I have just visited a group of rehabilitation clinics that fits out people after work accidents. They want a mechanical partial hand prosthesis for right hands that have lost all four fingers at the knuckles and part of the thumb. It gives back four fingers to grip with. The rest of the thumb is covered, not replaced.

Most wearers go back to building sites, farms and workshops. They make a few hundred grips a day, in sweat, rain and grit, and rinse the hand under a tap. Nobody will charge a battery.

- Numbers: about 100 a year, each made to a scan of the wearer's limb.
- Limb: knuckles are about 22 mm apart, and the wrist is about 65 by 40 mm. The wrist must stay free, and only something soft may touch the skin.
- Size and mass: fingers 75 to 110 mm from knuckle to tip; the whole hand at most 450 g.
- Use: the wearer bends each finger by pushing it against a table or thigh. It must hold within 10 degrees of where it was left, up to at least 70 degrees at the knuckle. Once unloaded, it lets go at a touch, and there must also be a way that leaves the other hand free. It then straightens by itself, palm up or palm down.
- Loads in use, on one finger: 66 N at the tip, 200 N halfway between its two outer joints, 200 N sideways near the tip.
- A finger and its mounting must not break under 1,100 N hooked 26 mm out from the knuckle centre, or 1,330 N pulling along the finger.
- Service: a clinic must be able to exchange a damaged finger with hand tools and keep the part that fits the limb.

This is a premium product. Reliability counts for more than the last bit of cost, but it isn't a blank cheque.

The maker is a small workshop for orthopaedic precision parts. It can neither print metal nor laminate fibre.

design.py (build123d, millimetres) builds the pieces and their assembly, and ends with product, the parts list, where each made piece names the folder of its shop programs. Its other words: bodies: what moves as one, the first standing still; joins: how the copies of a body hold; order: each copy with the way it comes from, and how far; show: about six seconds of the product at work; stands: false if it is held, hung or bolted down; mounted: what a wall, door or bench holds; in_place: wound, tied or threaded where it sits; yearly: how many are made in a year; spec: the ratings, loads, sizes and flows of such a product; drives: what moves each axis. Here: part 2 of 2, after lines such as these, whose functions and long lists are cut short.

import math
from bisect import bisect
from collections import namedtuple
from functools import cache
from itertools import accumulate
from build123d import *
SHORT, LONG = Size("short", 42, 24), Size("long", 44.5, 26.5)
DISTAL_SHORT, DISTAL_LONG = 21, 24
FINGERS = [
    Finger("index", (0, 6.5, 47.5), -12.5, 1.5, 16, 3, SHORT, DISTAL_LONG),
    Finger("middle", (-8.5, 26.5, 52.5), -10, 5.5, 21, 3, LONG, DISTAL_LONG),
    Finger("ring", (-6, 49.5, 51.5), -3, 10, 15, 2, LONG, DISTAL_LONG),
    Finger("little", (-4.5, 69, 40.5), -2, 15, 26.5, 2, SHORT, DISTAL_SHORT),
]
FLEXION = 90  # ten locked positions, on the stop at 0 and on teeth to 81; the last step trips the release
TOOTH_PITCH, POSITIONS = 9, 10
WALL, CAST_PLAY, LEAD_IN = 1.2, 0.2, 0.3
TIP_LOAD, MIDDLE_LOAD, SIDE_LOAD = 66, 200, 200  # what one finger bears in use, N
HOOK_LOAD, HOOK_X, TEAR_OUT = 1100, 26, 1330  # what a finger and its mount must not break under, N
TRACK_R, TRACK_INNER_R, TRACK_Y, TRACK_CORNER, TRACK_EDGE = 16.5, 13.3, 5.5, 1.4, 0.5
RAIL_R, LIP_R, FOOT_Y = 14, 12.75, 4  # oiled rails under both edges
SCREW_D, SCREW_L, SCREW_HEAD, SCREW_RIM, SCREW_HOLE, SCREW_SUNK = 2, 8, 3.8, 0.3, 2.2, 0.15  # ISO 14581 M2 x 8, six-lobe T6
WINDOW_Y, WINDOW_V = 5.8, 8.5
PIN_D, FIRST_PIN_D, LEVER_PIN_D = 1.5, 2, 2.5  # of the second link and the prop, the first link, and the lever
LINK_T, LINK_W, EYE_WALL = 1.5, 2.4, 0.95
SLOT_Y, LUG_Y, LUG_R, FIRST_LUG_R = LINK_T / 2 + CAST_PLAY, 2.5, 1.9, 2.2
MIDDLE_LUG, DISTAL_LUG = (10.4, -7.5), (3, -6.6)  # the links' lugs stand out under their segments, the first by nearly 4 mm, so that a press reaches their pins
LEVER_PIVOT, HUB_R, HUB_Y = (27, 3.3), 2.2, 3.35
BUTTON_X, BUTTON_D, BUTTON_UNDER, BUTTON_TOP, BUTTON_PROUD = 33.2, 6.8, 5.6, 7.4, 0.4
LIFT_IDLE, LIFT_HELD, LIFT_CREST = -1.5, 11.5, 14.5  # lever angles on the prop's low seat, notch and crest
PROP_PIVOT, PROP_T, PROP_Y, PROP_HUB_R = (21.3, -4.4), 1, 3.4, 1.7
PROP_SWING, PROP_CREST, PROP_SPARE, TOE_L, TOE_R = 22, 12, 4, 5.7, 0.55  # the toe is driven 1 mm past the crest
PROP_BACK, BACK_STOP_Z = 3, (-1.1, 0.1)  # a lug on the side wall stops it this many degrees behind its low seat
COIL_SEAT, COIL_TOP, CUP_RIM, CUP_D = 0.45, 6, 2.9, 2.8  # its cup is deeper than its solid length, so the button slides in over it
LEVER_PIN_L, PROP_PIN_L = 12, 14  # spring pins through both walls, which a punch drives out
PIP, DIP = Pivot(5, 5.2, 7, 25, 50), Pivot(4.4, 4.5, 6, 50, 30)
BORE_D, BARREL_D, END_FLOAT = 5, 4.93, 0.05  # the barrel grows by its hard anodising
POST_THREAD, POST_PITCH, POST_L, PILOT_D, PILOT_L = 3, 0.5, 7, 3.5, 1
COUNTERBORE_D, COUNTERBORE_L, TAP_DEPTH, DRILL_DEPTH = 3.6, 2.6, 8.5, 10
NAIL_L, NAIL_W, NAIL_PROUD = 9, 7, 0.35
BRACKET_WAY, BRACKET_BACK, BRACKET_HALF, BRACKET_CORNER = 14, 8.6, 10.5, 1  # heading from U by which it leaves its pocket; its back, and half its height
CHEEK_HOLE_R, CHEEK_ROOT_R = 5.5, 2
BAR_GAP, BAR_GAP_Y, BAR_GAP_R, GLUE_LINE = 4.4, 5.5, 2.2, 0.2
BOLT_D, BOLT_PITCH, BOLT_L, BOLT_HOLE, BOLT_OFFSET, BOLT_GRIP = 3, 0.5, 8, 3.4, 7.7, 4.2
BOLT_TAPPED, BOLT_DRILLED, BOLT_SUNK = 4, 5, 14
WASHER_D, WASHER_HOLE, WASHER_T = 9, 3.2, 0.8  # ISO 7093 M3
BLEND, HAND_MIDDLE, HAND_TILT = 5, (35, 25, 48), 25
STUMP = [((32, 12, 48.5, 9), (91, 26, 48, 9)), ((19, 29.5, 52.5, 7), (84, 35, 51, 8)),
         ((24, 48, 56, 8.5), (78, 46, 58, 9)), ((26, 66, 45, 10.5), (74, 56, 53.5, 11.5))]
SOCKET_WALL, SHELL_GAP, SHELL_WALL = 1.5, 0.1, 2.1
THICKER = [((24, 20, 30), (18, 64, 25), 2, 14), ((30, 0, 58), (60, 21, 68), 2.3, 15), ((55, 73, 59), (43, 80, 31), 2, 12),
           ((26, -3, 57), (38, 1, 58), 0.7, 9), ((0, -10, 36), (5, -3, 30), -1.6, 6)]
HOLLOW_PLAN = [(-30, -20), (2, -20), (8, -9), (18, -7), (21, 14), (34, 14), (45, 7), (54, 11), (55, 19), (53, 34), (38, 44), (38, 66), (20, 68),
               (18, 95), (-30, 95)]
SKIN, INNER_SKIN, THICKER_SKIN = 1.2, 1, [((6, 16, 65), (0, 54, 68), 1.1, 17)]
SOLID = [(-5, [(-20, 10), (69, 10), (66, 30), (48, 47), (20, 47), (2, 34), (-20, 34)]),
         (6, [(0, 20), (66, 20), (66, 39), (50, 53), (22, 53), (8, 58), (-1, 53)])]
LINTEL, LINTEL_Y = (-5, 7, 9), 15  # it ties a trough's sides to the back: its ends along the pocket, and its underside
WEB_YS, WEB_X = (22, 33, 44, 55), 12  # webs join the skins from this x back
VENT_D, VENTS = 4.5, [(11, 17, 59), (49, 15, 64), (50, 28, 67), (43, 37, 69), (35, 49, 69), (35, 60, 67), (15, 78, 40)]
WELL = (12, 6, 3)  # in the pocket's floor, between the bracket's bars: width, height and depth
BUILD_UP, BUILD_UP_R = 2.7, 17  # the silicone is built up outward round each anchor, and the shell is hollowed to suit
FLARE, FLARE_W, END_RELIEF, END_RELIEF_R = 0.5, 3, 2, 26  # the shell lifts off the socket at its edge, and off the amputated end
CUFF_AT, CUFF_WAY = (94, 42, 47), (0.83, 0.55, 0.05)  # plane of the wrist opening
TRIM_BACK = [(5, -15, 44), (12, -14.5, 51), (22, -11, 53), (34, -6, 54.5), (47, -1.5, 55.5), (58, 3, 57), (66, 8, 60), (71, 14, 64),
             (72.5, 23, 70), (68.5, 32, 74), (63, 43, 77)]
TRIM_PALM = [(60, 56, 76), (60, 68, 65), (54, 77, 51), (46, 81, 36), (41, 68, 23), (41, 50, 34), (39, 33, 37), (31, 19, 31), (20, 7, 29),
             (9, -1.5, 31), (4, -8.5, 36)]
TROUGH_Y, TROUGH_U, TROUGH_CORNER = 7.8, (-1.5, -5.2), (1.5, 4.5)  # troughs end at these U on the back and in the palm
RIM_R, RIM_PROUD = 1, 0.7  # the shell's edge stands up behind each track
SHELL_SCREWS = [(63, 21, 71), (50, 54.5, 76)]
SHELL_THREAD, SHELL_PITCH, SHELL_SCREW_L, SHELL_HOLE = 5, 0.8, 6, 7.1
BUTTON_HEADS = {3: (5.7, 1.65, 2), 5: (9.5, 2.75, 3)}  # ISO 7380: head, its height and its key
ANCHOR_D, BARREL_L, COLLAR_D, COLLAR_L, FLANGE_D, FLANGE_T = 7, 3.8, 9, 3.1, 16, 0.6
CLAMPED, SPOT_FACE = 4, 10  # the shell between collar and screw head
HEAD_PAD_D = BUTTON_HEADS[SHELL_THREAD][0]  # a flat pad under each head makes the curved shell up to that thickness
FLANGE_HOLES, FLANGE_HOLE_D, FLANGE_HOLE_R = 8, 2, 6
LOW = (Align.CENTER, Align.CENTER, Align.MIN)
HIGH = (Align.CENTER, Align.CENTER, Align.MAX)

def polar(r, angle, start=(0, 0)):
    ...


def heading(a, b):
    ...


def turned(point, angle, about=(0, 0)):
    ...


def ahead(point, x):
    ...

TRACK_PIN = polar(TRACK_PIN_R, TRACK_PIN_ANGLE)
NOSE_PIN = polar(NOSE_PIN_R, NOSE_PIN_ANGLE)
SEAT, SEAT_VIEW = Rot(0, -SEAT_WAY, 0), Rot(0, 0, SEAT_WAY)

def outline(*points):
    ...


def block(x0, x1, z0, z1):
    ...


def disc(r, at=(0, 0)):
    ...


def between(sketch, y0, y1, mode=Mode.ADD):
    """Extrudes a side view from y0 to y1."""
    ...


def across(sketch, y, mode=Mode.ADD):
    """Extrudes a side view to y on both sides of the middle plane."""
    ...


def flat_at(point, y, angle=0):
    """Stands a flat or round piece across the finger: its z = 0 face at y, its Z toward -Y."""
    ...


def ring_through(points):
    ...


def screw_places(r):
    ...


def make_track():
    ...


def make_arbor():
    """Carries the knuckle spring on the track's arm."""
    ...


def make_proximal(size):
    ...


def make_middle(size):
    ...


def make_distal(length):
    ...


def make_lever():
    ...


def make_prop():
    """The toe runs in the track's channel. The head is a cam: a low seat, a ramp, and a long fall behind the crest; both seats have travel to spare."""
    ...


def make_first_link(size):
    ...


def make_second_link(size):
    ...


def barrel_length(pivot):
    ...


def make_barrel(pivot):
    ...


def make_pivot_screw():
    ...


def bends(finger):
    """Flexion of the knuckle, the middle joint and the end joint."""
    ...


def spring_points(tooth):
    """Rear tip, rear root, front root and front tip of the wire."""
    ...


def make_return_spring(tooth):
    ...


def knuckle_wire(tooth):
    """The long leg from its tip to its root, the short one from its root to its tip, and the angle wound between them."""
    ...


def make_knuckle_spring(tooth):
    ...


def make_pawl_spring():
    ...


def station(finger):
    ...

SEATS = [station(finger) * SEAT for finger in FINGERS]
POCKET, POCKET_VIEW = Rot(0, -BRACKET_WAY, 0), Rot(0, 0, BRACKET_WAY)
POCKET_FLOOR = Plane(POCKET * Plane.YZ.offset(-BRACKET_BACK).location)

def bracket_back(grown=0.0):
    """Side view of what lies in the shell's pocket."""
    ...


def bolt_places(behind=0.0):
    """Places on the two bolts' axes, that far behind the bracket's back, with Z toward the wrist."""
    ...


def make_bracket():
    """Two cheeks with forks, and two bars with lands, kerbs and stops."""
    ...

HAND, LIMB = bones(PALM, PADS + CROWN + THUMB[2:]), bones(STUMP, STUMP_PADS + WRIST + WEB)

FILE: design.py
SECTION = Plane(HAND_MIDDLE, x_dir=(0, *polar(1, HAND_TILT - 90)), z_dir=(0, *polar(1, HAND_TILT)))


def height(rods, px, py, pz):
    """How far a point lies above the skin."""
    total = 0
    for x, y, z, r, ux, uy, uz, taper, length in rods:
        x, y, z = px - x, py - y, pz - z
        along = x * ux + y * uy + z * uz
        aside = math.sqrt(abs(x * x + y * y + z * z - along * along))
        t = min(max(along + aside * taper, 0), length)
        total += math.exp((r + taper * t - math.hypot(along - t, aside)) / BLEND)
    return -BLEND * math.log(total)


def on_skin(rods, point, level=0.0, steps=4):
    """The place nearest a point that lies level above the skin, and the way out there."""
    point = Vector(point)
    for _ in range(steps):
        x, y, z = point
        above = height(rods, x, y, z)
        slope = Vector(height(rods, x + 0.01, y, z) - above, height(rods, x, y + 0.01, z) - above, height(rods, x, y, z + 0.01) - above) / 0.01
        point += slope * ((level - above) / slope.length**2)
    return point, slope.normalized()


def girth(rods, level, centre, count):
    """Points round the skin in a plane through centre, closer together at the knuckles and the wrist."""
    points, (x, y, z) = [], centre
    for k in range(4 * count + 1):
        u, v = polar(1, 90 * k / count)
        dx, dy, dz = (SECTION.x_dir * u + SECTION.y_dir * 3 * v).normalized()
        t = 0
        while abs(miss := height(rods, x + t * dx, y + t * dy, z + t * dz) - level) > 0.002:
            t -= miss
        points.append(Vector(x + t * dx, y + t * dy, z + t * dz))
    run = [0, *accumulate(math.hypot((b - a).length, 1.5 * (b - a).dot(SECTION.x_dir)) for a, b in zip(points, points[1:]))]
    spots = [(bisect(run, s := run[-1] * k / count) - 1, s) for k in range(count)]
    return [points[i] + (points[i + 1] - points[i]) * ((s - run[i]) / (run[i + 1] - run[i])) for i, s in spots]


@cache
def sections(rods, level, count=48):
    """Rings of points on the skin, across the hand from the thumb to the little finger."""
    way, middle, ends = SECTION.z_dir, Vector(HAND_MIDDLE), []
    for side in (-1, 1):
        end = middle + way * 60 * side
        for _ in range(40):
            end, _ = on_skin(rods, end + way * 15 * side, level)
        ends.append(end - way * 0.06 * side)
    first, last = ((end - middle).dot(way) for end in ends)
    rings = []
    for k in range(count + 1):
        s = first + (last - first) * (1 - math.cos(math.pi * k / count)) / 2
        centre = middle + (ends[s > 0] - middle) * (s / (last if s > 0 else first))
        rings.append(girth(rods, level, sum(girth(rods, level, centre, 6), Vector()) / 6, count))
    for _ in range(14):  # evens out their spacing
        rings[1:-1] = [[on_skin(rods, (a + b + c) / 3, level, 1)[0] for a, b, c in zip(*rings[k - 1:k + 2])] for k in range(1, count)]
    return rings


def swell(point, a, b, r):
    """1 on the line from a to b, and fading away from it, to 1/e at r."""
    a, b = Vector(a), Vector(b)
    nearest = a + (b - a) * min(max((point - a).dot(b - a) / ((b - a).length**2 or 1), 0), 1)
    return math.exp(-((point - nearest).length / r) ** 3)


@cache
def skin(rods, level, more=lambda point: 0):
    """The solid inside the skin, grown by level and in places by more."""
    rings = [[on_skin(rods, point, level + more(point), 2)[0] for point in ring] for ring in sections(rods, SHELL_GAP + SHELL_WALL if rods == HAND else 0)]
    for k in (0, -1):
        cap = Plane(sum(rings[k], Vector()) / len(rings[k]), z_dir=SECTION.z_dir)
        rings[k] = [point.project_to_plane(cap) for point in rings[k]]
    edges = [ring_through(ring).edge() for ring in rings]
    wrist = [edge.param_at_point(ring[3 * len(ring) // 4]) for edge, ring in zip(edges, rings)]
    return Solid.make_loft([Wire([edge.trim(0, t), edge.trim(t, 1)]) for edge, t in zip(edges, wrist)])


ANCHOR_SPOTS = [on_skin(LIMB, at)[0] for at in SHELL_SCREWS]


def build_up(point):
    return BUILD_UP * sum(swell(point, at, at, BUILD_UP_R) for at in ANCHOR_SPOTS)


def thickening(point):
    return sum(more * swell(point, a, b, r) for a, b, more, r in THICKER)


def shell_screw_places():
    """Seats of the screw heads, with Z pointing out of the shell."""
    seats = [on_skin(LIMB, at, BUILD_UP + SHELL_GAP + CLAMPED) for at in SHELL_SCREWS]
    return [Location(Plane(origin=point, z_dir=way)) for point, way in seats]


CUFF = Plane(origin=CUFF_AT, z_dir=CUFF_WAY)
ANCHOR_L = COLLAR_L + BARREL_L


def anchor_places():
    return [place * Pos(0, 0, -CLAMPED - COLLAR_L) for place in shell_screw_places()]


def anchor_blank():
    """The silicone flows through the flange's holes and keeps it from turning. The barrel takes the shell's pull, and the screw clamps it on the collar."""
    with BuildPart() as anchor:
        Cylinder(FLANGE_D / 2, FLANGE_T, align=LOW)
        Cylinder(COLLAR_D / 2, COLLAR_L, align=LOW)
        Cylinder(ANCHOR_D / 2, ANCHOR_L, align=LOW)
        chamfer(anchor.edges().sort_by(Axis.Z)[-1], LEAD_IN)
        with PolarLocations(FLANGE_HOLE_R, FLANGE_HOLES):
            Hole(FLANGE_HOLE_D / 2)
    return anchor.part


def make_anchor():
    with BuildPart() as anchor:
        add(anchor_blank())
        Hole(SHELL_THREAD / 2)
    return anchor.part


def limb():
    return skin(LIMB, -SOCKET_WALL)


def socket_outside():
    return skin(LIMB, 0, build_up)


def make_socket():
    with BuildPart() as socket:
        add(socket_outside())
        add(limb(), mode=Mode.SUBTRACT)
        split(bisect_by=CUFF, keep=Keep.BOTTOM)
        with Locations(*anchor_places()):
            add(anchor_blank(), mode=Mode.SUBTRACT)
    return socket.part


@cache
def trim_line():
    """Points along the shell's edge: clear of its outside, and just under the socket's face."""
    edge = Edge.make_spline([Vector(p) for p in TRIM_BACK + TRIM_PALM], periodic=True)
    points = [on_skin(HAND, edge @ (k / 40), SHELL_WALL)[0] for k in range(40)]
    outside = [on_skin(HAND, point, SHELL_WALL + thickening(point) + 1)[0] for point in points]
    return outside, [on_skin(LIMB, point, -0.5)[0] for point in outside]


def trim_face():
    outside, inside = trim_line()
    return Face.make_surface_from_curves(ring_through(inside).edge(), ring_through(outside).edge())


def shell_relief(point):
    """How much more the shell is hollowed at a point of the limb. Palm and back get no relief, and bear all over."""
    edge, forward = trim_line()[1], max(-on_skin(LIMB, point, steps=1)[1].X, 0)
    at_end = forward**4 * swell(point, STUMP[0][0][:3], STUMP[-1][0][:3], END_RELIEF_R)
    at_edge = max(swell(point, a, b, FLARE_W) for a, b in zip(edge, edge[1:] + edge[:1]))
    return build_up(point) + END_RELIEF * at_end + FLARE * at_edge


@cache
def trough():
    """The opening for one finger, the pocket for its bracket with a port on each side, and the holes for two bolts, whose heads are sunk clear of the socket."""
    with BuildPart() as cut:
        for u, v, corner in zip(TROUGH_U, (22, -WINDOW_V), TROUGH_CORNER):
            with BuildSketch(Plane.XY.offset(v)):
                with Locations((u + 15, 0)):
                    RectangleRounded(30, 2 * TROUGH_Y, corner)
            extrude(amount=-26 - v)
        across(bracket_back(GLUE_LINE), TROUGH_Y)
        across(disc(CHEEK_HOLE_R - LEAD_IN), TROUGH_Y + SKIN + CAST_PLAY)
        with BuildSketch(POCKET_FLOOR):
            SlotOverall(*WELL[:2])
        extrude(amount=-WELL[2])
        with Locations(*bolt_places(BOLT_GRIP)):
            Cylinder(BOLT_HOLE / 2, BOLT_L, align=HIGH)
            Cylinder(WASHER_D / 2 + CAST_PLAY, BOLT_SUNK, align=LOW)
    return cut.part


@cache
def trough_walls():
    """What stays solid round a trough: its sides, roof, floor and lintel, and a sleeve round each bolt's head."""
    with BuildPart() as walls:
        across(POCKET_VIEW * block(-BRACKET_BACK - BOLT_GRIP, 30, -30, 30), TROUGH_Y + SKIN)
        across(POCKET_VIEW * block(*LINTEL, 30), LINTEL_Y)
        with Locations(*bolt_places(BOLT_GRIP)):
            Cylinder(WASHER_D / 2 + CAST_PLAY + SKIN, BOLT_SUNK + SKIN, align=LOW)
    return walls.part


def hollow_rise(point):
    return thickening(point) - sum(more * swell(point, a, b, r) for a, b, more, r in THICKER_SKIN)


def shell_hollow():
    with BuildPart() as hollow:
        add(skin(HAND, SHELL_GAP + SHELL_WALL - SKIN, hollow_rise))
        extrude(outline(*HOLLOW_PLAN), amount=100, mode=Mode.INTERSECT)
        for x, corners in SOLID:
            extrude(Plane.YZ.offset(x) * outline(*corners), amount=100, mode=Mode.SUBTRACT)
        for y in WEB_YS:
            between(block(WEB_X, 100, 0, 100), y - SKIN / 2, y + SKIN / 2, Mode.SUBTRACT)
        add(skin(LIMB, SHELL_GAP + INNER_SKIN, shell_relief), mode=Mode.SUBTRACT)
        for seat in SEATS:
            add(seat * trough_walls(), mode=Mode.SUBTRACT)
    return hollow.part


def vent_places():
    spots = [on_skin(LIMB, at)[0] for at in VENTS]
    return [Plane(origin=point, z_dir=way) for point, way in (on_skin(LIMB, at, SHELL_GAP + shell_relief(at) + INNER_SKIN / 2) for at in spots)]


def rim(seat):
    level = SHELL_GAP + SHELL_WALL - RIM_R
    spots = [(TROUGH_U[0] - RIM_R + forward, y, up) for forward, y, up in ((0.5, -TROUGH_Y, -0.2), (-0.2, 0, RIM_PROUD), (0.5, TROUGH_Y, -0.2))]
    with BuildPart() as bead:
        with BuildLine():
            arc = ThreePointArc(*[on_skin(HAND, (seat * Pos(u, y, RAIL_R)).position, level + up)[0] for u, y, up in spots])
        with BuildSketch(arc ^ 0):
            Circle(RIM_R)
        sweep()
    return bead.part


def make_shell():
    with BuildPart() as shell:
        add(skin(HAND, SHELL_GAP + SHELL_WALL, thickening))
        add(skin(LIMB, SHELL_GAP, shell_relief), mode=Mode.SUBTRACT)
        add(ShapeList(shell.solid().split(trim_face(), Keep.ALL)).sort_by(Axis.X)[0], mode=Mode.REPLACE)
        add(shell_hollow(), mode=Mode.SUBTRACT)
        with Locations(*vent_places()):
            Cylinder(VENT_D / 2, 3 * INNER_SKIN, mode=Mode.SUBTRACT)
        add([rim(seat) for seat in SEATS])
        for seat in SEATS:
            add(seat * trough(), mode=Mode.SUBTRACT)
        with Locations(*shell_screw_places()):
            Cylinder(HEAD_PAD_D / 2, CLAMPED / 2, align=HIGH)
            Cylinder(SHELL_HOLE / 2, CLAMPED, align=HIGH, mode=Mode.SUBTRACT)
            with Locations((0, 0, -CLAMPED)):
                Cylinder(SPOT_FACE / 2, 3, align=HIGH, mode=Mode.SUBTRACT)
                Cone(SHELL_HOLE / 2 + LEAD_IN, SHELL_HOLE / 2, LEAD_IN, align=LOW, mode=Mode.SUBTRACT)
    return shell.part


# ---- Bought parts
def make_button_screw(d, length):
    r, (head, high, key) = d / 2, BUTTON_HEADS[d]
    with BuildPart() as screw:
        with BuildSketch(Plane.XZ):
            with BuildLine():
                rim = Polyline((head / 2, 0.3), (head / 2, 0), (r, 0), (r, 0.1 * d - length), (0.8 * r, -length), (0, -length), (0, high), (0.8 * r, high))
                RadiusArc(rim @ 1, rim @ 0, 0.55 * head)
            make_face()
        revolve(axis=Axis.Z)
        with BuildSketch(Plane.XY.offset(high)):
            RegularPolygon(key / 2, 6, major_radius=False)
        extrude(amount=-0.35 * d, mode=Mode.SUBTRACT)
    return screw.part


def make_washer():
    with BuildPart() as washer:
        Cylinder(WASHER_D / 2, WASHER_T, align=LOW)
        Hole(WASHER_HOLE / 2)
    return washer.part


def make_track_screw():
    with BuildPart() as screw:
        Cylinder(SCREW_D / 2, SCREW_L, align=HIGH)
        chamfer(screw.edges().sort_by(Axis.Z)[0], 0.2)
        Cylinder(SCREW_HEAD / 2, SCREW_RIM, align=HIGH)
        with Locations((0, 0, -SCREW_RIM)):
            Cone(SCREW_D / 2, SCREW_HEAD / 2, (SCREW_HEAD - SCREW_D) / 2, align=HIGH)
        with BuildSketch():
            Circle(0.87)
            with PolarLocations(0.95, 6):
                Circle(0.32, mode=Mode.SUBTRACT)
        extrude(amount=-0.65, mode=Mode.SUBTRACT)
    return screw.part


def make_pin(d, length):
    with BuildPart() as pin:
        Cylinder(d / 2, length, align=LOW)
        chamfer(pin.edges().filter_by(GeomType.CIRCLE), LEAD_IN)
    return pin.part


def make_spring_pin(d, length):
    """ISO 8748, as it sits in its hole; its two and a quarter turns of strip are drawn as one wall"""
    with BuildPart() as pin:
        Cylinder(d / 2, length, align=LOW)
        chamfer(pin.edges().filter_by(GeomType.CIRCLE), d / 10)
        Hole(d / 4)
    return pin.part


# ---- Places of a finger's pieces
# A stepped punch centres each pin in its link. Those that a segment passes stay inside their lugs as the link floats
TRACK_PIN_L, LUG_PIN_L, LINK_PIN_L = 6, 2 * LUG_Y, 4
PINS = {"Track": (FIRST_PIN_D, TRACK_PIN_L), "Lug": (FIRST_PIN_D, LUG_PIN_L), "Link": (PIN_D, LINK_PIN_L)}
SPRING_PINS = {"Lever": (LEVER_PIN_D, LEVER_PIN_L), "Prop": (PIN_D, PROP_PIN_L)}
Pose = namedtuple("Pose", "track proximal middle distal first_link second_link springs")


def pose(finger):
    knuckle, middle_bend, end_bend = bends(finger)
    track = station(finger)
    proximal = track * Rot(0, knuckle, 0)
    middle = proximal * Pos(finger.size.proximal, 0, 0) * Rot(0, middle_bend, 0)
    distal = middle * Pos(finger.size.middle, 0, 0) * Rot(0, end_bend, 0)

    def bar(pin, before, length, lug, after):
        start = turned(pin, before)
        return flat_at(start, LINK_T / 2, heading(start, ahead(turned(lug, -after), length)))

    springs = [place * Rot(0, (pivot.front_leg - pivot.rear_leg - bend) / 2, 0) for place, pivot, bend in ((middle, PIP, middle_bend), (distal, DIP, end_bend))]
    return Pose(track, proximal, middle, distal, proximal * bar(TRACK_PIN, knuckle, finger.size.proximal, MIDDLE_LUG, middle_bend),
                middle * bar(NOSE_PIN, middle_bend, finger.size.middle, DISTAL_LUG, end_bend), springs)


def cap_at(pivot, side):
    return Rot(-90 * side, 0, 0) * Pos(0, 0, pivot.fork_y + END_FLOAT)


POSES = INDEX, MIDDLE, RING, LITTLE = [pose(finger) for finger in FINGERS]

if __name__ == "__main__":
    track, arbor, lever, prop, pawl_spring = make_track(), make_arbor(), make_lever(), make_prop(), make_pawl_spring()
    proximal, middle, first_link, second_link = ({size: make(size) for size in (SHORT, LONG)}
                                                 for make in (make_proximal, make_middle, make_first_link, make_second_link))
    distal = {length: make_distal(length) for length in (DISTAL_SHORT, DISTAL_LONG)}
    spring = {finger.tooth: make_return_spring(finger.tooth) for finger in FINGERS}
    knuckle_spring = {finger.tooth: make_knuckle_spring(finger.tooth) for finger in FINGERS}
    pin = {name: make_pin(*size) for name, size in PINS.items()} | {name: make_spring_pin(*size) for name, size in SPRING_PINS.items()}
    middle_barrel, end_barrel, pivot_screw = make_barrel(PIP), make_barrel(DIP), make_pivot_screw()
    anchor, shell_screw, track_screw = make_anchor(), make_button_screw(SHELL_THREAD, SHELL_SCREW_L), make_track_screw()
    bracket, bolt, washer = make_bracket(), make_button_screw(BOLT_D, BOLT_L), make_washer()
    assembly = Compound(children=[
        Location() * make_shell(),  # Shell-1
        Location() * make_socket(),  # Socket-1
        *[place * anchor for place in anchor_places()],  # Anchor
        *[place * shell_screw for place in shell_screw_places()],  # Shell screw
        *[seat * bracket for seat in SEATS],  # Bracket
        *[seat * place * washer for seat in SEATS for place in bolt_places(BOLT_GRIP)],  # Bracket washer
        *[seat * place * bolt for seat in SEATS for place in bolt_places(BOLT_GRIP + WASHER_T)],  # Bracket bolt
        *[p.track * knuckle_spring[3] for p in (INDEX, MIDDLE)],  # Knuckle spring radial
        *[p.track * knuckle_spring[2] for p in (RING, LITTLE)],  # Knuckle spring ulnar
        *[p.track * SEAT * arbor for p in POSES],  # Arbor
        *[p.track * track for p in POSES],  # Track

        *[p.track * place * track_screw for p in POSES for place in screw_places(TRACK_R - SCREW_SUNK)],  # Track screw
        *[p.proximal * proximal[SHORT] for p in (INDEX, LITTLE)],  # Proximal short
        *[p.proximal * proximal[LONG] for p in (MIDDLE, RING)],  # Proximal long
        *[p.middle * middle[SHORT] for p in (INDEX, LITTLE)],  # Middle short
        *[p.middle * middle[LONG] for p in (MIDDLE, RING)],  # Middle long
        *[p.distal * distal[DISTAL_LONG] for p in (INDEX, MIDDLE, RING)],  # Distal long
        LITTLE.distal * distal[DISTAL_SHORT],  # Distal short-1
        *[p.first_link * first_link[SHORT] for p in (INDEX, LITTLE)],  # First link short
        *[p.first_link * first_link[LONG] for p in (MIDDLE, RING)],  # First link long
        *[p.second_link * second_link[SHORT] for p in (INDEX, LITTLE)],  # Second link short
        *[p.second_link * second_link[LONG] for p in (MIDDLE, RING)],  # Second link long
        *[p.proximal * lever for p in POSES],  # Pawl lever
        *[p.proximal * Pos(BUTTON_X, 0, COIL_SEAT) * pawl_spring for p in POSES],  # Pawl spring
        *[p.proximal * flat_at(PROP_PIVOT, -PROP_Y) * prop for p in POSES],  # Release prop
        *[place * spring[3] for place in INDEX.springs + MIDDLE.springs],  # Return spring radial
        *[place * spring[2] for place in RING.springs + LITTLE.springs],  # Return spring ulnar
        *[p.middle * cap_at(PIP, 1) * middle_barrel for p in POSES],  # Middle barrel
        *[p.distal * cap_at(DIP, -1) * end_barrel for p in POSES],  # End barrel
        *[place * pivot_screw for p in POSES for place in (p.middle * cap_at(PIP, -1), p.distal * cap_at(DIP, 1))],  # Pivot screw
        *[p.track * flat_at(TRACK_PIN, TRACK_PIN_L / 2) * pin["Track"] for p in POSES],  # Track pin
        *[p.proximal * flat_at(LEVER_PIVOT, LEVER_PIN_L / 2) * pin["Lever"] for p in POSES],  # Lever pin
        *[p.proximal * flat_at(PROP_PIVOT, PROP_PIN_L / 2) * pin["Prop"] for p in POSES],  # Prop pin
        *[p.middle * flat_at(MIDDLE_LUG, LUG_Y) * pin["Lug"] for p in POSES],  # Lug pin
        *[place * flat_at(at, LINK_PIN_L / 2) * pin["Link"] for f, p in zip(FINGERS, POSES)
          for place, at in ((p.proximal, ahead(NOSE_PIN, f.size.proximal)), (p.distal, DISTAL_LUG))],  # Link pin
    ])


# ---- What each finger adds to the product
def spot(place, point=(0, 0), y=0):
    return [round(v, 4) for v in (place * Pos(point[0], y, point[1])).position]


def way(place, x, y, z):
    return [round(v, 6) for v in (place * Pos(x, y, z)).position - place.position]


def describe(k):
    """Bodies, joins, joints and steps of assembly of the k-th finger."""
    f, p, n = FINGERS[k], POSES[k], k + 1
    sized = f"{f.size.name}-{sum(g.size == f.size for g in FINGERS[:n])}"
    proximal, middle, first_link, second_link = (f"{piece} {sized}" for piece in ("Proximal", "Middle", "First link", "Second link"))
    distal = f"Distal long-{n}" if f.distal == DISTAL_LONG else "Distal short-1"
    bracket, track, arbor, lever, prop, coil, middle_barrel, end_barrel = (
        f"{piece}-{n}" for piece in ("Bracket", "Track", "Arbor", "Pawl lever", "Release prop", "Pawl spring", "Middle barrel", "End barrel"))
    track_pin, lug_pin, lever_pin, prop_pin = (f"{piece} pin-{n}" for piece in ("Track", "Lug", "Lever", "Prop"))
    pivot_screws, pins, screws, bolts, washers = ([f"{piece}-{count * k + i + 1}" for i in range(count)] for piece, count in (
        ("Pivot screw", 2), ("Link pin", 2), ("Track screw", 4), ("Bracket bolt", 2), ("Bracket washer", 2)))
    side = "radial" if k < 2 else "ulnar"
    springs, knuckle_spring = [f"Return spring {side}-{2 * (k % 2) + i}" for i in (1, 2)], f"Knuckle spring {side}-{k % 2 + 1}"
    of = lambda word: f"{f.name} {word}" if word != "hand" else word
    axis, back, pocket = way(p.track, 0, 1, 0), way(p.track, 0, -1, 0), SEATS[k] * POCKET
    now, full = bends(f), bends(f._replace(tooth=POSITIONS))
    ranges = [[-a, b - a] for a, b in zip(now, full)]
    nose_pin = ahead(NOSE_PIN, f.size.proximal)
    tips = [[list((place * Pos(tip)).position) for tip in spring_points(f.tooth)[::3]] for place in p.springs]
    long_leg, short_leg, _ = knuckle_wire(f.tooth)
    leg_ends = [list((p.track * Pos(tip)).position) for tip in (short_leg[-1], long_leg[0])]

    def hinge(name, on, moves, at, **more):
        return {"name": of(name), "type": "hinge", "on": of(on), "moves": of(moves), "at": at, "axis": axis, **more}

    def put(copy, come_from, travel):
        return {"put": [copy], "from": come_from, "travel": travel}

    return {
        # A binding post is free to turn in both its segments, and a spring lies between two; each is listed with one
        "bodies": {of("proximal"): [proximal, lever_pin, prop_pin, coil, springs[0]],
                   of("middle"): [middle, middle_barrel, pivot_screws[0], springs[1]],
                   of("distal"): [distal, end_barrel, pivot_screws[1]],
                   of("first link"): [first_link, track_pin, lug_pin], of("second link"): [second_link, pins[0], pins[1]],
                   of("lever"): [lever], of("prop"): [prop]}.items(),
        "joins": [[bracket, "Shell-1", "glue"], [arbor, track, "glue"], [lever_pin, proximal, "press"], [prop_pin, proximal, "press"],  # the bracket is waxed: its epoxy is a bed, and the bolts hold it
                  *[[screw, nut, "glue"] for screw, nut in zip(pivot_screws + screws + bolts, (middle_barrel, end_barrel, *[bracket] * 6))],  # removable threadlocker
                  *[[a, b, "press"] for a, b in ((track_pin, first_link), (lug_pin, first_link), (pins[0], second_link), (pins[1], second_link))]],
        "joints": [hinge("knuckle", "hand", "proximal", spot(p.track), range=ranges[0], holds_by=[lever, track]),
                   hinge("middle joint", "proximal", "middle", spot(p.middle), range=ranges[1]),
                   hinge("end joint", "middle", "distal", spot(p.distal), range=ranges[2]),
                   hinge("first link pin", "hand", "first link", spot(p.track, TRACK_PIN)),
                   hinge("second link pin", "proximal", "second link", spot(p.proximal, nose_pin)),
                   # The working travel of lever and prop; but for the prop's back stop, they have a few degrees to spare before they meet a wall
                   hinge("button", "proximal", "lever", spot(p.proximal, LEVER_PIVOT), range=[0, LIFT_CREST]),
                   hinge("release", "proximal", "prop", spot(p.proximal, PROP_PIVOT), range=[-PROP_BACK, PROP_SWING + PROP_SPARE])],
        "loops": [{"between": [of("first link"), of("middle")], "at": spot(p.middle, MIDDLE_LUG), "axis": axis},
                  {"between": [of("second link"), of("distal")], "at": spot(p.distal, DISTAL_LUG), "axis": axis}],
        "stops": [{"joint": of("knuckle"), "at": ranges[0][0], "between": [proximal, bracket]},
                  {"joint": of("knuckle"), "at": ranges[0][1], "between": [proximal, track]},
                  {"joint": of("release"), "at": -PROP_BACK, "between": [prop, proximal]}],
        "followers": [{"joint": of("release"), "between": [prop, track], "pushed": True},
                      {"joint": of("button"), "between": [lever, track, prop], "toward": -1}],
        "springs": [{"copy": coil, "from": [of("proximal"), spot(p.proximal, (BUTTON_X, COIL_SEAT))], "to": [of("lever"), spot(p.proximal, (BUTTON_X, COIL_TOP))]},
                    {"copy": knuckle_spring, "from": ["hand", leg_ends[0]], "to": [of("proximal"), leg_ends[1]]},
                    {"copy": springs[0], "from": [of("proximal"), tips[0][0]], "to": [of("middle"), tips[0][1]]},
                    {"copy": springs[1], "from": [of("middle"), tips[1][0]], "to": [of("distal"), tips[1][1]]}],
        "order": [
            put(bracket, way(pocket, 1, 0, 0), 30),
            *[{"put": [copy], "path": [way(pocket, -8.5, 0, 0), way(pocket, -8, 0, inward), [70, 0, -3]]} for copy, inward in zip(washers + bolts, (5, -5) * 2)],
            {"group": of("finger"), "steps": [
                {"put": [proximal]},
                put(coil, way(p.proximal, 0, 0, 1), 15),
                # A blade through the window holds the spring down in its cup until the button covers it
                {"put": [lever], "turn": {"at": spot(p.proximal, (BUTTON_X, 0)), "axis": way(p.proximal, 0, 0, -1), "angle": 1},
                 "path": [way(p.proximal, 0, 0, -1.9), way(p.proximal, -6, 0.08, 0), way(p.proximal, -30, 0, 0)]},
                put(lever_pin, back, 20),
                # The button is held down, and the pawl off the teeth, while the rails are turned into their slot
                {"put": [track], "turn": {"at": spot(p.track), "axis": axis, "angle": 105 + now[0]}, "from": way(p.proximal, -1, 0, 0), "travel": 30},
                {"put": [prop], "path": [way(p.proximal, 0.8, 0, -1.6), way(p.proximal, 2.4, 0, -0.4), way(p.proximal, 0, 0, -15)]},
                put(prop_pin, back, 20),
                # The first link goes in through the throat, and is pinned with the finger bent until the cheek uncovers the track's lug
                {"put": [first_link], "path": [way(p.proximal, 14, 0, -8), way(p.proximal, 24, 0, -9)]},
                put(track_pin, axis, 15),
                {"put": [springs[0]], "path": [way(p.proximal, 2, 0, -3.1), way(p.proximal, 20, 0, 0)]},
                put(second_link, way(p.proximal, 1, 0, 0), 15), put(pins[0], axis, 15),
                put(middle, way(p.middle, 1, 0, 0), 35), put(middle_barrel, axis, 20), put(pivot_screws[0], back, 12), put(lug_pin, axis, 15),
                put(springs[1], way(p.middle, 1, 0, 0), 15),
                put(distal, way(p.distal, 1, 0, 0), 20), put(end_barrel, back, 20), put(pivot_screws[1], axis, 12), put(pins[1], axis, 15),
                # The long leg slides along the floor under the prop's pin; the short one is wound onto its pad once the arbor is in
                put(knuckle_spring, way(p.track * SEAT, -1, 0, 0), 40), put(arbor, back, 20)]},
            put("@" + of("finger"), way(p.track * SEAT, 1, 0, 0), 60),
            *[put(screw, way(p.track * place, 0, 0, 1), 12) for screw, place in zip(screws, screw_places(0))]],
        "carries": [{"on": [distal], "newtons": TIP_LOAD, "way": way(p.distal, 0, 0, 1)}],
        "tools": [{"on": distal, "at": spot(p.distal, (f.distal, 0)), "payload_kg": round(TIP_LOAD / 9.81, 1)}],
        "loads": [{"on": middle, "newtons": MIDDLE_LOAD, "way": way(p.middle, 0, 0, 1), "at": spot(p.middle, (f.size.middle / 2, 0))},
                  {"on": distal, "newtons": SIDE_LOAD, "way": back, "at": spot(p.distal, (f.distal - NAIL_L / 2, 0))},
                  {"on": proximal, "newtons": HOOK_LOAD, "way": way(p.proximal, 0, 0, 1), "at": spot(p.proximal, (HOOK_X, 0))},
                  {"on": proximal, "newtons": TEAR_OUT, "way": way(p.proximal, 1, 0, 0), "at": spot(p.middle)}],
    }


def made(name, material, finish, **more):
    return {name: {"folder": name.lower().replace(" ", "_"), "material": material, "finish": finish, **more}}


def post_thread(male, start, sense, length):
    return [{"male": male, "d": POST_THREAD, "pitch": POST_PITCH, "from": [0, 0, start + sense * COUNTERBORE_L], "to": [0, 0, start + sense * length]}]


STEEL, SPRING_STEEL = "stainless steel 420", "stainless spring steel 301"
ALUMINIUM, TITANIUM = "aluminium 7075-T6", "titanium grade 5"
GOLD = "brass-coloured anodising"  # of the pivots
DESCRIBED = [describe(k) for k in range(len(FINGERS))]
ALL = {key: [entry for finger in DESCRIBED for entry in finger[key]] for key in DESCRIBED[0]}
OUTWARD = [way(place, 0, 0, 1) for place in shell_screw_places()]

product = {
    "name": "Partial hand prosthesis with four ratcheting fingers",
    "yearly": 100,
    "pieces": {
        **made("Shell", "PA12", "#1b1917 paint"),
        **made("Socket", "silicone", "#d9b8a2 rubber"),
        **made("Anchor", TITANIUM, "titanium",
               threads=[{"male": False, "d": SHELL_THREAD, "pitch": SHELL_PITCH, "from": [0, 0, 0], "to": [0, 0, ANCHOR_L]}]),
        **made("Bracket", ALUMINIUM, "anodised aluminium"),
        **made("Arbor", "PA12", "black plastic"),
        **made("Track", STEEL, "stainless steel"),
        **{name: entry for piece in ("Proximal", "Middle", "Distal") for size in ("short", "long")
           for name, entry in made(f"{piece} {size}", STEEL, "polished stainless steel").items()},
        **{name: entry for piece in ("First link", "Second link") for size in ("short", "long")
           for name, entry in made(f"{piece} {size}", SPRING_STEEL, "stainless steel").items()},
        **made("Pawl lever", STEEL, "polished stainless steel"),
        **made("Release prop", SPRING_STEEL, "stainless steel"),
        **made("Pawl spring", SPRING_STEEL, "stainless steel"),
        **made("Return spring radial", SPRING_STEEL, "stainless steel", flexible=True),
        **made("Return spring ulnar", SPRING_STEEL, "stainless steel", flexible=True),
        **made("Knuckle spring radial", SPRING_STEEL, "stainless steel", flexible=True),
        **made("Knuckle spring ulnar", SPRING_STEEL, "stainless steel", flexible=True),
        **made("Middle barrel", ALUMINIUM, GOLD, threads=post_thread(False, -barrel_length(PIP), 1, TAP_DEPTH)),
        **made("End barrel", ALUMINIUM, GOLD, threads=post_thread(False, -barrel_length(DIP), 1, TAP_DEPTH)),
        **made("Pivot screw", ALUMINIUM, GOLD, threads=post_thread(True, 0, -1, POST_L)),
        "Shell screw": {"bought": f"ISO7380 M{SHELL_THREAD}x{SHELL_SCREW_L}", "finish": "stainless steel"},
        "Bracket bolt": {"bought": f"ISO7380 M{BOLT_D}x{BOLT_L}", "material": TITANIUM, "finish": "titanium"},
        "Bracket washer": {"bought": f"large washer ISO 7093 M{BOLT_D}, titanium", "material": TITANIUM, "finish": "titanium"},
        "Track screw": {"bought": "six-lobe countersunk screw ISO 14581 M2 x 8, A4", "material": "stainless steel 316", "finish": "stainless steel", "grams": 0.2,
                        "threads": [{"male": True, "d": SCREW_D, "pitch": 0.4, "from": [0, 0, -1.2], "to": [0, 0, -SCREW_L]}]},
        **{f"{name} pin": {"bought": f"hardened dowel pin {d:g} x {length:g}, m6, stainless C1", "material": STEEL, "finish": "stainless steel"}
           for name, (d, length) in PINS.items()},
        **{f"{name} pin": {"bought": f"coiled spring pin ISO 8748 {d:g} x {length:g}, heavy duty, stainless C", "material": STEEL, "finish": "stainless steel"}
           for name, (d, length) in SPRING_PINS.items()},
    },
    "bodies": {"hand": ["Shell-1", "Socket-1"], **dict(ALL["bodies"])},
    "joins": [*ALL["joins"], *[["Socket-1", f"Anchor-{n}", "overmould"] for n in (1, 2)]],
    **{key: ALL[key] for key in ("joints", "loops", "stops", "followers", "springs", "carries", "tools")},
    "order": [
        {"put": ["Shell-1"]},
        *ALL["order"],
        {"group": "socket", "steps": [{"put": ["Anchor-1", "Anchor-2"]}, {"put": ["Socket-1"], "in_place": "poured"}]},
        # The soft socket goes in folded, and each anchor is then pushed into its hole from inside
        {"put": ["@socket"], "path": [[-0.6 * CLAMPED * (a + b) for a, b in zip(*OUTWARD)], [90, 0, -13]]},
        *[{"put": [f"Shell screw-{n}"], "from": out, "travel": 12} for n, out in enumerate(OUTWARD, 1)],
    ],
    "show": [
        *[{"move": {f"{f.name} knuckle": (7 - f.tooth) * TOOTH_PITCH}, "seconds": 0.7} for f in FINGERS],
        {"move": {f"{f.name} knuckle": FLEXION - f.tooth * TOOTH_PITCH for f in FINGERS}, "seconds": 1},
        {"move": {f"{f.name} knuckle": -f.tooth * TOOTH_PITCH for f in FINGERS}, "seconds": 1.2},
        {"move": {f"{f.name} knuckle": 2 for f in FINGERS}, "seconds": 0.9},
        {"move": {f"{f.name} knuckle": 0 for f in FINGERS}, "seconds": 0.3},
    ],
    "drives": [],  # unpowered: the wearer sets each finger
    "stands": False,
    "mounted": ["Socket-1"],  # not bolted down: it grips the limb, and that grip limits what the whole hand lifts
    "spec": {"grams": 400,
             "loads": DESCRIBED[1]["loads"]},
}
